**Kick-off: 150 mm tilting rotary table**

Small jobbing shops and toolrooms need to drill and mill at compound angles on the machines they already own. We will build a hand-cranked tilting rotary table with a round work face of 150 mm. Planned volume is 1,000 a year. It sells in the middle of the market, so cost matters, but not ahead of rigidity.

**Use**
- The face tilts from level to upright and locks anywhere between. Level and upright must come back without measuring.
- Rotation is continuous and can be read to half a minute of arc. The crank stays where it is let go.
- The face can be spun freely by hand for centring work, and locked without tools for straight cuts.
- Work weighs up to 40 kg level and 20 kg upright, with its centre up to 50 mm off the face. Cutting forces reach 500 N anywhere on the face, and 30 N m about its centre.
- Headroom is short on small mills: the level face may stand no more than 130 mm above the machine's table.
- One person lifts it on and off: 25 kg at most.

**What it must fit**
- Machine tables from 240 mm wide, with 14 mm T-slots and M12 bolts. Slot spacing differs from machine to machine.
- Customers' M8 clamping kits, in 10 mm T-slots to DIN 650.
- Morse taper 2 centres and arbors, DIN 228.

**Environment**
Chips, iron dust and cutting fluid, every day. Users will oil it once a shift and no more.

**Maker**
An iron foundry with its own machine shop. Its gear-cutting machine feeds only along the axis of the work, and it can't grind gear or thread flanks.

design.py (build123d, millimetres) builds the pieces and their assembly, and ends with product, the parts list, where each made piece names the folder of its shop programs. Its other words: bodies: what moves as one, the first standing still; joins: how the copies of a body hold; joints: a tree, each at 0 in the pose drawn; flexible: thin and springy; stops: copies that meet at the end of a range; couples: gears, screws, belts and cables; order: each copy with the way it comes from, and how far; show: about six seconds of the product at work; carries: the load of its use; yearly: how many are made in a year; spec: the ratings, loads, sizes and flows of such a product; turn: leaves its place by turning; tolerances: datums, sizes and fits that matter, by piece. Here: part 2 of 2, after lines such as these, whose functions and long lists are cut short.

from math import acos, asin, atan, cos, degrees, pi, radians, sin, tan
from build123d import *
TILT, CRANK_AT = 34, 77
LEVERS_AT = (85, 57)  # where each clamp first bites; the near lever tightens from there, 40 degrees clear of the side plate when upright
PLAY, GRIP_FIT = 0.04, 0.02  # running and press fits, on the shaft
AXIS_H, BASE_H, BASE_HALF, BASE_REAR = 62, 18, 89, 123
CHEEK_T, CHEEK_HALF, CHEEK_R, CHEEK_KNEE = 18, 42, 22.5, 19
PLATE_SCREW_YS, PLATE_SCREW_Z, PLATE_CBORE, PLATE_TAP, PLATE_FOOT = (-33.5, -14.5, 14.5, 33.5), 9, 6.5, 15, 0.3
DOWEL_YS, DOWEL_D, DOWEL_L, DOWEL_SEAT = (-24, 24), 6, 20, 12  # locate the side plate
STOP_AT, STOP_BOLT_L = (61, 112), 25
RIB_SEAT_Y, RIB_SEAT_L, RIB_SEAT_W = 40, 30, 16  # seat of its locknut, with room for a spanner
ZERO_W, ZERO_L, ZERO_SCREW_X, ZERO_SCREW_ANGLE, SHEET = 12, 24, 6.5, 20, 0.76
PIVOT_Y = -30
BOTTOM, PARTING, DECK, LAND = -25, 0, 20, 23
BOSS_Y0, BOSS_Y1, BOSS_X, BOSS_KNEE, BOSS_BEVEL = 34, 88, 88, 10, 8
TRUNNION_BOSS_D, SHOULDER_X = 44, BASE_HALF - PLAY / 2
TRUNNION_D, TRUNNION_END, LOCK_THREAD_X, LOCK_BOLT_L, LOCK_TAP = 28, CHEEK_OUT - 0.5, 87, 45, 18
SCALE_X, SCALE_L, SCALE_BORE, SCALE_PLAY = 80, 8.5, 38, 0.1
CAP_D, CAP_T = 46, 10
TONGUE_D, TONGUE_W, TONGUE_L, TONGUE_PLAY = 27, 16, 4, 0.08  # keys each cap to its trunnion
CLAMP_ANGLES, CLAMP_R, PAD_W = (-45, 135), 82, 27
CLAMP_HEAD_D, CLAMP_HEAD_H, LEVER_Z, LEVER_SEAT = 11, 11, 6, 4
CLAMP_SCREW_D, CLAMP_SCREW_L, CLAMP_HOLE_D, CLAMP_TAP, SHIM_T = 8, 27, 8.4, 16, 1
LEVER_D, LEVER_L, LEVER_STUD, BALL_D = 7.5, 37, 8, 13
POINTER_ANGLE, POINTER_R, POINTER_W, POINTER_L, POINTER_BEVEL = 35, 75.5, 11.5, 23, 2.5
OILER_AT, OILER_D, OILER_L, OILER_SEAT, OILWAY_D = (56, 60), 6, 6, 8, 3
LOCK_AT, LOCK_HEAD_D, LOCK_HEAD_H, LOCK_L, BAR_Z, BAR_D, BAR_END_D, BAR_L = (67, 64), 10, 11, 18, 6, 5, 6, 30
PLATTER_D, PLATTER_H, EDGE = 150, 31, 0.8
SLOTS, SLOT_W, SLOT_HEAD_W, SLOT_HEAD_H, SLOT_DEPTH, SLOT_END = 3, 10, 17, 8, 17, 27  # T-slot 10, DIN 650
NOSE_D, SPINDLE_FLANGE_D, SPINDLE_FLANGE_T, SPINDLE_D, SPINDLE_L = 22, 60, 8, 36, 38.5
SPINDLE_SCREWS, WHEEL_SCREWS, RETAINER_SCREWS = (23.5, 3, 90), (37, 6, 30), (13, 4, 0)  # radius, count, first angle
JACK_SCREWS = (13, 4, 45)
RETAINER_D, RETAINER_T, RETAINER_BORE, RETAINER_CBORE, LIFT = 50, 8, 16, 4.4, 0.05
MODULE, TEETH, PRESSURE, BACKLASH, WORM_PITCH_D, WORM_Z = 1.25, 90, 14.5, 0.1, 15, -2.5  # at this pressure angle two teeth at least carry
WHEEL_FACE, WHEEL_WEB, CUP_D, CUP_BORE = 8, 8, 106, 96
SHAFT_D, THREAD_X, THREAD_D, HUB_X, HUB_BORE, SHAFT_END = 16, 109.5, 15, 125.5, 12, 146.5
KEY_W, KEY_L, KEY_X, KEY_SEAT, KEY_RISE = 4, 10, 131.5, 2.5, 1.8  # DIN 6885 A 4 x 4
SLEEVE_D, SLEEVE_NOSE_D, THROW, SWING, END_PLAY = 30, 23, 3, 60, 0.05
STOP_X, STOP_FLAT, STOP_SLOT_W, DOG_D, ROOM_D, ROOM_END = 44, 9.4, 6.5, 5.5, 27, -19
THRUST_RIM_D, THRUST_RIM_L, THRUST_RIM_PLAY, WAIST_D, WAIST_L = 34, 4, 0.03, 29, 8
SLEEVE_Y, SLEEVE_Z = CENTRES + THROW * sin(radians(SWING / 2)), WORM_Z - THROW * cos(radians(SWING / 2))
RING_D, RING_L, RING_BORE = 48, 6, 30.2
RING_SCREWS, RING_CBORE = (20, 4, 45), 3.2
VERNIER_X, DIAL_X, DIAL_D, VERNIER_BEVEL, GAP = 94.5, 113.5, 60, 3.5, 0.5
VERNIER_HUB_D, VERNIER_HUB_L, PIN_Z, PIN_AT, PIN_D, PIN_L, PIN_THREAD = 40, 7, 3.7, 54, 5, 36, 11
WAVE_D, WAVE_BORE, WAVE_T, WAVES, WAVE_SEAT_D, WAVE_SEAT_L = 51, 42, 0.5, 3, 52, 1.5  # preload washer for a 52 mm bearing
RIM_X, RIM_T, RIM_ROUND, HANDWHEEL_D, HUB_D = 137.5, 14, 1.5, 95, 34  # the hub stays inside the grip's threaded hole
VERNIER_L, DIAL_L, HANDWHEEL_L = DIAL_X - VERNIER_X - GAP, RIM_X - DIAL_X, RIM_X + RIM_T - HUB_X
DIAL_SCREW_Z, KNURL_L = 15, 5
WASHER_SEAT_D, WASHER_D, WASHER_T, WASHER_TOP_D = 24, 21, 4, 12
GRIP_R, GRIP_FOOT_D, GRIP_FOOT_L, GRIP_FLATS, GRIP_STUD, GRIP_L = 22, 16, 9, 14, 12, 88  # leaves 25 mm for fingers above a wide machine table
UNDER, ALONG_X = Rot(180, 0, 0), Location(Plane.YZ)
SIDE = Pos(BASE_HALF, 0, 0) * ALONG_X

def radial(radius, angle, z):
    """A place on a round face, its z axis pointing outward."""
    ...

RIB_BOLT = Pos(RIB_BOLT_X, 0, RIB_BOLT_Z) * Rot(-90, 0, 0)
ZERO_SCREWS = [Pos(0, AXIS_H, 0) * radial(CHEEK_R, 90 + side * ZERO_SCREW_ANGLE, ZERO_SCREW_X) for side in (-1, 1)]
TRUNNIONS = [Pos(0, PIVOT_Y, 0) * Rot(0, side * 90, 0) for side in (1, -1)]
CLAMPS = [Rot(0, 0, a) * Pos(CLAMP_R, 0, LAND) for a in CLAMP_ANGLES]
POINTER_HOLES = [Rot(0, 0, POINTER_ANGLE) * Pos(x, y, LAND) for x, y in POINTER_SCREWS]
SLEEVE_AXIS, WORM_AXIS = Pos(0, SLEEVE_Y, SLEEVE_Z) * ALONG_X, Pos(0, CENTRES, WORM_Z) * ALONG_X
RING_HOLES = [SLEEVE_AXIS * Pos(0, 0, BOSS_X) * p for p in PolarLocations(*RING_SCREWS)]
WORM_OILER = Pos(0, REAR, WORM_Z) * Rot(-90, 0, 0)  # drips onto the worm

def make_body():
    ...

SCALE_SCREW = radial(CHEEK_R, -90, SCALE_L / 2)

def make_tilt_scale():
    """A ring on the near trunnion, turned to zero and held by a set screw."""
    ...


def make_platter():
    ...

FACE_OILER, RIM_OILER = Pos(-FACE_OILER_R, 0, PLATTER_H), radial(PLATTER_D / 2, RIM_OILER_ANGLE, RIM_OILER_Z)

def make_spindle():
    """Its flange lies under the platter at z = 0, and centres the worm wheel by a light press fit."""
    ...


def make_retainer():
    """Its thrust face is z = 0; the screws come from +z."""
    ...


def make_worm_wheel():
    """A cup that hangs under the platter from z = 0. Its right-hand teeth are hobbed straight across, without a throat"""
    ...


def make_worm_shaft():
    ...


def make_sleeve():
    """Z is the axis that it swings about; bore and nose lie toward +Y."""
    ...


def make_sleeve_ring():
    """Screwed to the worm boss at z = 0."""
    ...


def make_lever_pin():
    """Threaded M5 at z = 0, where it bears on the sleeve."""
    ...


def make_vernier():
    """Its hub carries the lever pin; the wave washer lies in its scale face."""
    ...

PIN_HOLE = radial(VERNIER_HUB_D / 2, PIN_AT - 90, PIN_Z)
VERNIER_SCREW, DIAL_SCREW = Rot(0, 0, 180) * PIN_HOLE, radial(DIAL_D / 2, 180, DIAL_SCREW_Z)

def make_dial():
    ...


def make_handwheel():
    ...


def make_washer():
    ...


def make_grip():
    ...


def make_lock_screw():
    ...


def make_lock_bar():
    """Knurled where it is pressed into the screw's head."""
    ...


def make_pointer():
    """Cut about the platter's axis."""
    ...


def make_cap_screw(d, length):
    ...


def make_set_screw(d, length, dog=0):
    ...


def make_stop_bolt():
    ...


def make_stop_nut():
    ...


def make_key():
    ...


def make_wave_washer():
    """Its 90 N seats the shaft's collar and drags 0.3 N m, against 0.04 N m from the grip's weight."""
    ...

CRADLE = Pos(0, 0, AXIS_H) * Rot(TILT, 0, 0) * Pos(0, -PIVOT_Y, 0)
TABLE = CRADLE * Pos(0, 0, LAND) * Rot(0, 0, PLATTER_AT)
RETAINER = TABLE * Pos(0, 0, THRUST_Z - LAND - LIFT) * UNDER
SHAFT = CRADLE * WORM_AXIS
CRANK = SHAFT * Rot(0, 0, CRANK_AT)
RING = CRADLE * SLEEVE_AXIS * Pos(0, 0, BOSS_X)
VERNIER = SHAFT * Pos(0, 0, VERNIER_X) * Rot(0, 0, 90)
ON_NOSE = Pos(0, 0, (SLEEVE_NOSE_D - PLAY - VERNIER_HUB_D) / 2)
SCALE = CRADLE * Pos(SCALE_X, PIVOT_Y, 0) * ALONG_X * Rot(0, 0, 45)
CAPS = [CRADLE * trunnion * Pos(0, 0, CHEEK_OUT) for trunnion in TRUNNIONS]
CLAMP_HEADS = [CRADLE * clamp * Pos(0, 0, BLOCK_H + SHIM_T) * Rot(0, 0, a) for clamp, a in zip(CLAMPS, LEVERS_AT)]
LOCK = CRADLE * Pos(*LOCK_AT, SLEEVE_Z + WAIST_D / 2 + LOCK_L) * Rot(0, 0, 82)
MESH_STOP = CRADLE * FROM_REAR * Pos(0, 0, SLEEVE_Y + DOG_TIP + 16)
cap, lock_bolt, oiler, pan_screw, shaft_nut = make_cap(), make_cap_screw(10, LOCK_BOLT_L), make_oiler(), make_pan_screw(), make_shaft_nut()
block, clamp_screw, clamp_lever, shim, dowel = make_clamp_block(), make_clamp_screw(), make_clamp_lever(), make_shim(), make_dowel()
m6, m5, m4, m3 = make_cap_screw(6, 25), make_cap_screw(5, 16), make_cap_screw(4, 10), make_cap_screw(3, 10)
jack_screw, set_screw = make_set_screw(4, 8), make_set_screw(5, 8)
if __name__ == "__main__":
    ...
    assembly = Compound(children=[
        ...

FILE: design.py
        *[SIDE * hole * Pos(0, 0, SHEET) * pan_screw for hole in ZERO_SCREWS],  # Index screw
        Pos(*STOP_AT, AXIS_H + BOTTOM - 5.3) * make_stop_bolt(),  # Stop bolt-1
        Pos(*STOP_AT, BASE_H) * make_stop_nut(),  # Stop nut-1
        RIB_BOLT * Pos(0, 0, STOP_BOLT_L - BOTTOM) * make_stop_bolt(),  # Stop bolt-2
        RIB_BOLT * Pos(0, 0, RIB_SEAT_Y) * make_stop_nut(),  # Stop nut-2
        CRADLE * make_body(),  # Body-1
        SCALE * make_tilt_scale(),  # Tilt scale-1
        SCALE * SCALE_SCREW * Pos(0, 0, (SCALE_BORE - SCALE_PLAY) / 2 + 4 - CHEEK_R) * make_set_screw(4, 4),  # Scale screw-1
        *[place * cap for place in CAPS],  # Cap
        *[place * Pos(0, 0, CAP_T) * lock_bolt for place in CAPS],  # Tilt lock screw
        CRADLE * Rot(0, 0, POINTER_ANGLE) * Pos(0, 0, LAND) * make_pointer(),  # Pointer-1
        *[CRADLE * hole * Pos(0, 0, SHEET) * pan_screw for hole in POINTER_HOLES],  # Index screw
        TABLE * make_platter(),  # Platter-1
        *[place * oiler for place in (TABLE * FACE_OILER, TABLE * RIM_OILER, CRADLE * Pos(*OILER_AT, DECK), CRADLE * WORM_OILER)],  # Oiler
        TABLE * make_spindle(),  # Spindle-1
        *[TABLE * p * Pos(0, 0, -SPINDLE_FLANGE_T) * UNDER * m5 for p in PolarLocations(*SPINDLE_SCREWS)],  # Spindle screw
        TABLE * make_worm_wheel(),  # Worm wheel-1
        *[TABLE * p * Pos(0, 0, -WHEEL_WEB) * UNDER * m5 for p in PolarLocations(*WHEEL_SCREWS)],  # Wheel screw
        RETAINER * make_retainer(),  # Retaining plate-1
        *[RETAINER * p * Pos(0, 0, RETAINER_T - RETAINER_CBORE) * m4 for p in PolarLocations(*RETAINER_SCREWS)],  # Retaining screw
        *[TABLE * Pos(0, 0, -SPINDLE_L - 8) * UNDER * p * jack_screw for p in PolarLocations(*JACK_SCREWS)],  # Adjusting screw
        CRADLE * SLEEVE_AXIS * Rot(0, 0, SWING / 2) * make_sleeve(),  # Eccentric sleeve-1
        MESH_STOP * make_set_screw(8, 16, dog=4),  # Mesh stop screw-1
        MESH_STOP * Pos(0, 0, 8) * make_set_screw(8, 8),  # Mesh locking screw-1
        LOCK * make_lock_screw(),  # Sleeve lock screw-1
        LOCK * radial(0, 0, BAR_Z) * make_lock_bar(),  # Lock bar-1
        RING * make_sleeve_ring(),  # Sleeve ring-1
        *[CRADLE * hole * Pos(0, 0, RING_L - RING_CBORE) * m3 for hole in RING_HOLES],  # Ring screw
        VERNIER * make_vernier(),  # Vernier collar-1
        VERNIER * PIN_HOLE * ON_NOSE * make_lever_pin(),  # Lever pin-1
        VERNIER * VERNIER_SCREW * ON_NOSE * Pos(0, 0, 8) * set_screw,  # Set screw-1
        VERNIER * Pos(0, 0, VERNIER_L - WAVE_SEAT_L) * make_wave_washer(),  # Wave washer-1
        CRANK * make_worm_shaft(),  # Worm shaft-1
        *[CRANK * Pos(0, 0, DIAL_X + END_PLAY + z) * shaft_nut for z in (0, 5)],  # Shaft nut
        CRANK * Pos(HUB_BORE / 2 - KEY_SEAT, 0, KEY_X) * make_key(),  # Key-1
        CRANK * Pos(0, 0, DIAL_X) * make_dial(),  # Dial-1
        CRANK * Pos(0, 0, DIAL_X) * radial((HUB_D - PLAY) / 2 + 8, 180, DIAL_SCREW_Z) * set_screw,  # Set screw-2
        CRANK * Pos(0, 0, HUB_X) * make_handwheel(),  # Handwheel-1
        CRANK * Pos(0, 0, RIM_X + RIM_T - WASHER_T) * make_washer(),  # Wheel washer-1
        CRANK * Pos(0, 0, RIM_X + RIM_T) * make_cap_screw(6, 12),  # Handwheel screw-1
        CRANK * Pos(GRIP_R, 0, RIM_X + RIM_T) * Rot(0, 0, 15) * make_grip(),  # Grip-1
        *[CRADLE * Rot(0, 0, a) * Pos(0, 0, LAND) * block for a in CLAMP_ANGLES],  # Clamp block
        *[head * Pos(0, 0, -SHIM_T) * shim for head in CLAMP_HEADS],  # Clamp shim
        *[head * clamp_screw for head in CLAMP_HEADS],  # Clamp screw
        *[head * radial(LEVER_SEAT, 0, LEVER_Z) * clamp_lever for head in CLAMP_HEADS],  # Clamp lever
    ])


def made(folder, material, finish, *threads):
    return {"folder": folder, "material": material, "finish": finish, "threads": list(threads)}


def thread(male, d, pitch, start, end):
    return {"male": male, "d": d, "pitch": pitch, "from": list(start), "to": list(end)}


def hole_thread(place, d, pitch, depth):
    return thread(False, d, pitch, place.position, (place * Pos(0, 0, -depth)).position)


def way(place, z=1):
    """The z axis of a place."""
    return list(Plane(place).z_dir * z)


def joint(name, kind, on, place, **more):
    return {"name": name, "type": kind, "on": on, "moves": name, "at": list(place.position), "axis": way(place), **more}


def copies(name, count, first=1):
    return [f"{name}-{k}" for k in range(first, first + count)]


def held(band, *points):
    """Plane faces held to plus or minus the band."""
    return [{"at": list(Vector(point)), "place": band} for point in points]


def put(names, place, z=1, travel=40, **more):
    return {"put": names if isinstance(names, list) else [names], "from": way(place, z), "travel": travel, **more}


IRON, STEEL, TOUGH_STEEL = "cast iron", "free-cutting steel 11SMnPb30", "alloy steel 42CrMo4"
BLUE, SATIN, BLACK = "#6670c8 paint", "satin chrome", "blackened steel"
UPRIGHT = 90 - TILT
NEAR_SWING, FAR_SWING = (105 - a for a in LEVERS_AT)  # until a lever meets the platter
SLOT_MIDDLE = TABLE * radial((SLOT_END + PLATTER_D / 2) / 2, 0, PLATTER_H)
SHOULDERS = [(side * SHOULDER_X, PIVOT_Y, TRUNNION_D / 2 + 3) for side in (1, -1)]
SLOT_FLANKS = [(place * Pos(side * TONGUE_W / 2, 0, TRUNNION_END - TONGUE_L / 2)).position for place in TRUNNIONS for side in (1, -1)]
UNLOCKED = {"near lock": 90, "far lock": 90}
UNCLAMPED = {"near clamp": NEAR_SWING - 2, "far clamp": FAR_SWING - 2}

product = {
    "name": "Tilting rotary table, 150 mm",
    "yearly": 1000,
    "pieces": {
        "Base": made("base", IRON, BLUE),
        "Side plate": made("side_plate", IRON, "steel"),  # its edge is left unpainted like its faces
        "Zero plate": made("zero_plate", "aluminium 5052-H32", "aluminium"),
        "Body": made("body", IRON, BLUE, hole_thread(Pos(*LOCK_AT, DECK), 6, 1, 10), *[hole_thread(c, CLAMP_SCREW_D, 1.25, CLAMP_TAP) for c in CLAMPS]),
        "Tilt scale": made("tilt_scale", STEEL, SATIN),
        "Cap": made("cap", STEEL, SATIN),
        "Pointer": made("pointer", "aluminium 5052-H32", "aluminium"),
        "Platter": made("platter", IRON, "steel"),
        "Spindle": made("spindle", "case-hardening steel 16MnCr5", "steel"),
        "Worm wheel": made("worm_wheel", "bronze CuAl10", "bronze"),
        "Retaining plate": made("retainer", STEEL, BLACK),
        "Eccentric sleeve": made("sleeve", "ductile iron GJS-600", "cast iron"),
        "Sleeve lock screw": made("lock_screw", STEEL, BLACK, thread(True, 6, 1, (0, 0, -2), (0, 0, -LOCK_L))),
        "Lock bar": made("lock_bar", STEEL, BLACK),
        "Sleeve ring": made("sleeve_ring", STEEL, BLACK),
        "Lever pin": made("lever_pin", TOUGH_STEEL, SATIN, thread(True, 5, 0.8, (0, 0, 0), (0, 0, PIN_THREAD))),
        "Vernier collar": made("vernier", STEEL, SATIN, hole_thread(PIN_HOLE, 5, 0.8, 9)),
        "Worm shaft": made("worm_shaft", "nitriding steel 31CrMoV9", "steel", thread(True, THREAD_D, 1, (0, 0, THREAD_X + 3), (0, 0, HUB_X))),  # nitrided, as its flanks are not ground
        "Dial": made("dial", STEEL, SATIN),
        "Handwheel": made("handwheel", STEEL, SATIN, hole_thread(Pos(GRIP_R, 0, HANDWHEEL_L), 8, 1.25, RIM_T)),
        "Wheel washer": made("washer", STEEL, BLACK),
        "Grip": made("grip", STEEL, SATIN, thread(True, 8, 1.25, (0, 0, -2), (0, 0, -GRIP_STUD))),
        "Clamp block": made("clamp_block", "steel C45", SATIN),
        "Clamp screw": made("clamp_screw", TOUGH_STEEL, SATIN, thread(True, CLAMP_SCREW_D, 1.25, (0, 0, -2), (0, 0, -CLAMP_SCREW_L)), hole_thread(radial(LEVER_SEAT, 0, LEVER_Z), 5, 0.8, 9)),
        "Clamp lever": made("clamp_lever", TOUGH_STEEL, SATIN, thread(True, 5, 0.8, (0, 0, -1.5), (0, 0, -LEVER_STUD))),
        "Plate screw": {"bought": "ISO4762 M6x25", "finish": BLACK},
        "Dowel": {"bought": "ISO2338 6x20", "finish": "steel"},
        "Index screw": {"bought": "ISO7045 M2x4", "finish": "nickel"},
        "Stop bolt": {"bought": "ISO4017 M8x25", "finish": BLACK},
        "Stop nut": {"bought": "ISO4032 M8", "finish": BLACK},
        "Tilt lock screw": {"bought": "ISO4762 M10x45", "material": "alloy steel, class 12.9", "finish": BLACK},
        "Spindle screw": {"bought": "ISO4762 M5x16", "finish": BLACK},
        "Wheel screw": {"bought": "ISO4762 M5x16", "finish": BLACK},
        "Retaining screw": {"bought": "ISO4762 M4x10", "finish": BLACK},
        "Adjusting screw": {"bought": "ISO4026 M4x8", "finish": BLACK},
        "Mesh stop screw": {"bought": "dog point set screw ISO 4028 M8x16", "material": "steel", "finish": BLACK, "threads": [thread(True, 8, 1.25, (0, 0, 0), (0, 0, -11))]},
        "Mesh locking screw": {"bought": "ISO4026 M8x8", "finish": BLACK},
        "Set screw": {"bought": "ISO4026 M5x8", "finish": BLACK},
        "Scale screw": {"bought": "ISO4026 M4x4", "finish": BLACK},
        "Ring screw": {"bought": "ISO4762 M3x10", "finish": BLACK},
        "Handwheel screw": {"bought": "ISO4762 M6x12", "finish": BLACK},
        "Shaft nut": {"bought": "locknut KM2, M15x1, DIN 981", "material": "steel", "finish": "steel", "threads": [thread(False, THREAD_D, 1, (0, 0, 0), (0, 0, 5))]},
        "Key": {"bought": "parallel key DIN 6885 A 4x4x10", "material": "steel", "finish": "steel"},
        "Wave washer": {"bought": "wave spring washer 42 x 51 x 0.5, free height 4, 90 N at 2", "material": "spring steel", "finish": BLACK, "flexible": True},
        "Clamp shim": {"bought": "shim ring 8 x 11, from a set of 0.4 to 1.6 in steps of 0.05", "material": "spring steel", "finish": "steel"},
        "Oiler": {"bought": "press-in ball oiler 6 x 6, JB/T 7940.4", "material": "brass", "finish": "brass"},
    },
    "bodies": {
        "frame": ["Base-1"],
        "tilt": ["Body-1", "Tilt scale-1", "Scale screw-1", *copies("Cap", 2), "Pointer-1", *copies("Index screw", 2, 3), *copies("Oiler", 2, 3), "Sleeve ring-1", *copies("Ring screw", 4),
                 "Mesh stop screw-1", "Mesh locking screw-1", *copies("Clamp block", 2), *copies("Clamp shim", 2)],
        "near lock": ["Tilt lock screw-1"],
        "far lock": ["Tilt lock screw-2"],
        "platter": ["Platter-1", *copies("Oiler", 2), "Spindle-1", *copies("Spindle screw", 3), "Worm wheel-1", *copies("Wheel screw", 6),
                    "Retaining plate-1", *copies("Retaining screw", 4), *copies("Adjusting screw", 4)],
        "sleeve": ["Eccentric sleeve-1", "Vernier collar-1", "Lever pin-1", "Set screw-1", "Wave washer-1"],
        "sleeve lock": ["Sleeve lock screw-1", "Lock bar-1"],
        "crank": ["Worm shaft-1", *copies("Shaft nut", 2), "Key-1", "Dial-1", "Set screw-2", "Handwheel-1", "Wheel washer-1", "Handwheel screw-1", "Grip-1"],
        "near clamp": ["Clamp screw-1", "Clamp lever-1"],
        "far clamp": ["Clamp screw-2", "Clamp lever-2"],
    },
    "joins": [["Dowel-1", "Base-1", "press"], ["Dowel-2", "Base-1", "press"], ["Worm wheel-1", "Spindle-1", "press"], ["Lock bar-1", "Sleeve lock screw-1", "press"],
              ["Oiler-1", "Platter-1", "press"], ["Oiler-2", "Platter-1", "press"], ["Oiler-3", "Body-1", "press"], ["Oiler-4", "Body-1", "press"]],
    "joints": [
        joint("tilt", "hinge", "frame", Pos(0, 0, AXIS_H) * ALONG_X, range=[-TILT, UPRIGHT], after=UNLOCKED, holds_by=["Cap-1", "Side plate-1"]),
        joint("near lock", "screw", "tilt", CAPS[0], pitch=1.5, range=[0, 11 * 360], comes_out=True),
        joint("far lock", "screw", "tilt", CAPS[1], pitch=1.5, range=[0, 11 * 360], comes_out=True),
        joint("platter", "hinge", "tilt", TABLE, after=UNCLAMPED, holds_by=["Clamp block-1", "Platter-1"]),
        joint("sleeve", "hinge", "tilt", CRADLE * SLEEVE_AXIS * Pos(0, 0, STOP_X), range=[-SWING, 0], after={"sleeve lock": 90}, holds_by=["Sleeve lock screw-1", "Eccentric sleeve-1"]),
        joint("sleeve lock", "screw", "tilt", LOCK, pitch=1, range=[0, 11 * 360], comes_out=True),
        joint("crank", "hinge", "sleeve", SHAFT * Pos(0, 0, STOP_X), after=UNCLAMPED, holds_by=["Wave washer-1", "Dial-1"]),
        joint("near clamp", "screw", "tilt", CLAMP_HEADS[0], pitch=1.25, range=[0, NEAR_SWING]),
        joint("far clamp", "screw", "tilt", CLAMP_HEADS[1], pitch=1.25, range=[0, FAR_SWING]),
    ],
    "stops": [{"joint": "tilt", "at": -TILT, "between": ["Body-1", "Stop bolt-1"]},
              {"joint": "tilt", "at": UPRIGHT, "between": ["Body-1", "Stop bolt-2"]},
              {"joint": "near clamp", "at": NEAR_SWING, "between": ["Clamp lever-1", "Platter-1"]},
              {"joint": "far clamp", "at": FAR_SWING, "between": ["Clamp lever-2", "Platter-1"]},
              {"joint": "sleeve", "at": 0, "between": ["Eccentric sleeve-1", "Mesh stop screw-1"]},
              {"joint": "sleeve", "at": -SWING, "between": ["Eccentric sleeve-1", "Mesh stop screw-1"]}],
    # Worm and wheel are run in under their rated torque before the mesh stop is set
    "couples": [{"follows": "platter", "drive": "crank", "ratio": 1 / TEETH, "between": ["Worm wheel-1", "Worm shaft-1"]}],
    "order": [
        put("Base-1", Location()), put(copies("Dowel", 2), SIDE), put("Stop nut-1", Location()), put("Stop bolt-1", Location()),  # each nut is run onto its bolt first
        put("Stop nut-2", RIB_BOLT), put("Stop bolt-2", RIB_BOLT),
        {"group": "cradle", "steps": [
            put("Body-1", CRADLE), put("Tilt scale-1", SIDE), put("Scale screw-1", SCALE * SCALE_SCREW), put("Oiler-3", CRADLE), put("Oiler-4", CRADLE * WORM_OILER),
            {"group": "table", "steps": [
                put("Platter-1", TABLE), put("Oiler-1", TABLE), put("Oiler-2", TABLE * RIM_OILER),
                put("Spindle-1", TABLE, -1), put(copies("Spindle screw", 3), TABLE, -1, 60),
                put("Worm wheel-1", TABLE, -1, 60), put(copies("Wheel screw", 6), TABLE, -1, 60)]},
            put("@table", TABLE, travel=70),
            put("Retaining plate-1", RETAINER), put(copies("Retaining screw", 4), RETAINER), put(copies("Adjusting screw", 4), RETAINER),
            {"group": "worm", "steps": [put("Eccentric sleeve-1", SHAFT), put("Worm shaft-1", SHAFT, -1, 140)]},
            put("@worm", SHAFT, travel=120, turn={"at": list((CRADLE * SLEEVE_AXIS).position), "axis": way(SHAFT), "angle": -SWING}),
            put("Mesh stop screw-1", MESH_STOP), put("Mesh locking screw-1", MESH_STOP), put("Sleeve ring-1", SHAFT, travel=70), put(copies("Ring screw", 4), SHAFT),
            put("Vernier collar-1", SHAFT, travel=60), put("Lever pin-1", VERNIER * PIN_HOLE), put("Set screw-1", VERNIER * VERNIER_SCREW),
            put("Shaft nut-1", SHAFT), put("Shaft nut-2", SHAFT), put("Wave washer-1", SHAFT),
            put("Key-1", CRANK * radial(0, 0, 0)), put("Dial-1", SHAFT), put("Handwheel-1", SHAFT), put("Set screw-2", CRANK * DIAL_SCREW),
            put("Wheel washer-1", SHAFT), put("Handwheel screw-1", SHAFT), put("Grip-1", SHAFT),
            put("Pointer-1", CRADLE), put(copies("Index screw", 2, 3), CRADLE),
            {"group": "lock", "steps": [put("Sleeve lock screw-1", LOCK), put("Lock bar-1", LOCK * radial(0, 0, 0))]}, put("@lock", LOCK),
            *[step for k, clamp, head in zip((1, 2), CLAMPS, CLAMP_HEADS) for step in (
                {"put": [f"Clamp block-{k}"], "path": [way(CRADLE * clamp * radial(0, 0, 0), 6), way(CRADLE, 40)]},
                put(f"Clamp shim-{k}", head), put(f"Clamp screw-{k}", head), put(f"Clamp lever-{k}", head * radial(0, 0, 0)))]]},
        {"put": ["@cradle"], "path": [[CHEEK_T + 4, 0, 0], [0, 0, 150]], "turn": {"at": [0, 0, AXIS_H], "axis": [1, 0, 0], "angle": -TILT / 2}},
        put("Side plate-1", SIDE), put(copies("Plate screw", 4), SIDE),
        put("Zero plate-1", Location()), *[put(f"Index screw-{k}", SIDE * hole) for k, hole in zip((1, 2), ZERO_SCREWS)],
        put("Cap-1", CAPS[0]), put("Tilt lock screw-1", CAPS[0], travel=50), put("Cap-2", CAPS[1]), put("Tilt lock screw-2", CAPS[1], travel=50),
    ],
    "show": [
        {"move": {**UNLOCKED, **UNCLAMPED}, "seconds": 0.4},
        {"move": {"tilt": -TILT}, "seconds": 0.8},
        {"move": {"crank": -2700}, "seconds": 2.5, "steady": True},
        {"move": {"tilt": UPRIGHT}, "seconds": 1.2},
        {"move": {"tilt": 0}, "seconds": 0.8},
        {"move": dict.fromkeys({**UNLOCKED, **UNCLAMPED}, 0), "seconds": 0.4},
    ],
    # It stands by itself; under load it is bolted to the machine's table
    "carries": [{"on": ["Platter-1"], "newtons": 400}],
    "tolerances": {
        "Base": {"features": [*held(0.01, (-BASE_HALF, 0, AXIS_H + TRUNNION_D / 2 + 3)),
                              *[{"at": [BASE_HALF - DOWEL_SEAT / 2, y, PLATE_SCREW_Z], "size": "H7", "position": 0.025} for y in DOWEL_YS]]},
        "Side plate": {"features": [{"at": [y, PLATE_SCREW_Z, DOWEL_SEAT / 2], "size": "H7", "position": 0.025} for y in DOWEL_YS]},
        "Body": {"features": [*held(0.01, *SHOULDERS), *held(0.025, *SLOT_FLANKS), *held(0.015, (BOSS_X - THRUST_RIM_L, SLEEVE_Y + SLEEVE_D / 2 + 1, SLEEVE_Z))]},
        "Worm wheel": {"features": [{"at": [0, 0, -WHEEL_WEB / 2], "size": "H6"}]},
        "Cap": {"features": held(0.015, *[(side * (TONGUE_W - TONGUE_PLAY) / 2, 0, -TONGUE_L / 2) for side in (1, -1)])},
        "Eccentric sleeve": {"features": held(0.015, *[(SLEEVE_D / 2 + 1, 0, BOSS_X - x) for x in (THRUST_RIM_L, THRUST_RIM_PLAY)])},
    },
    "spec": {
        "mates": [["Spindle-1", "MT2 socket"], ["Platter-1", "T-slot 10", list(SLOT_MIDDLE.position), way(SLOT_MIDDLE)]],
        "work": [{"drive": "crank", "by": "hand", "out": "platter", "travel": 360 / TEETH, "newtons": 30000}],
        "loads": [{"joint": "platter", "newton_metres": 30}, {"on": "Platter-1", "newtons": 500, "way": [1, 0, 0]}],
    },
}
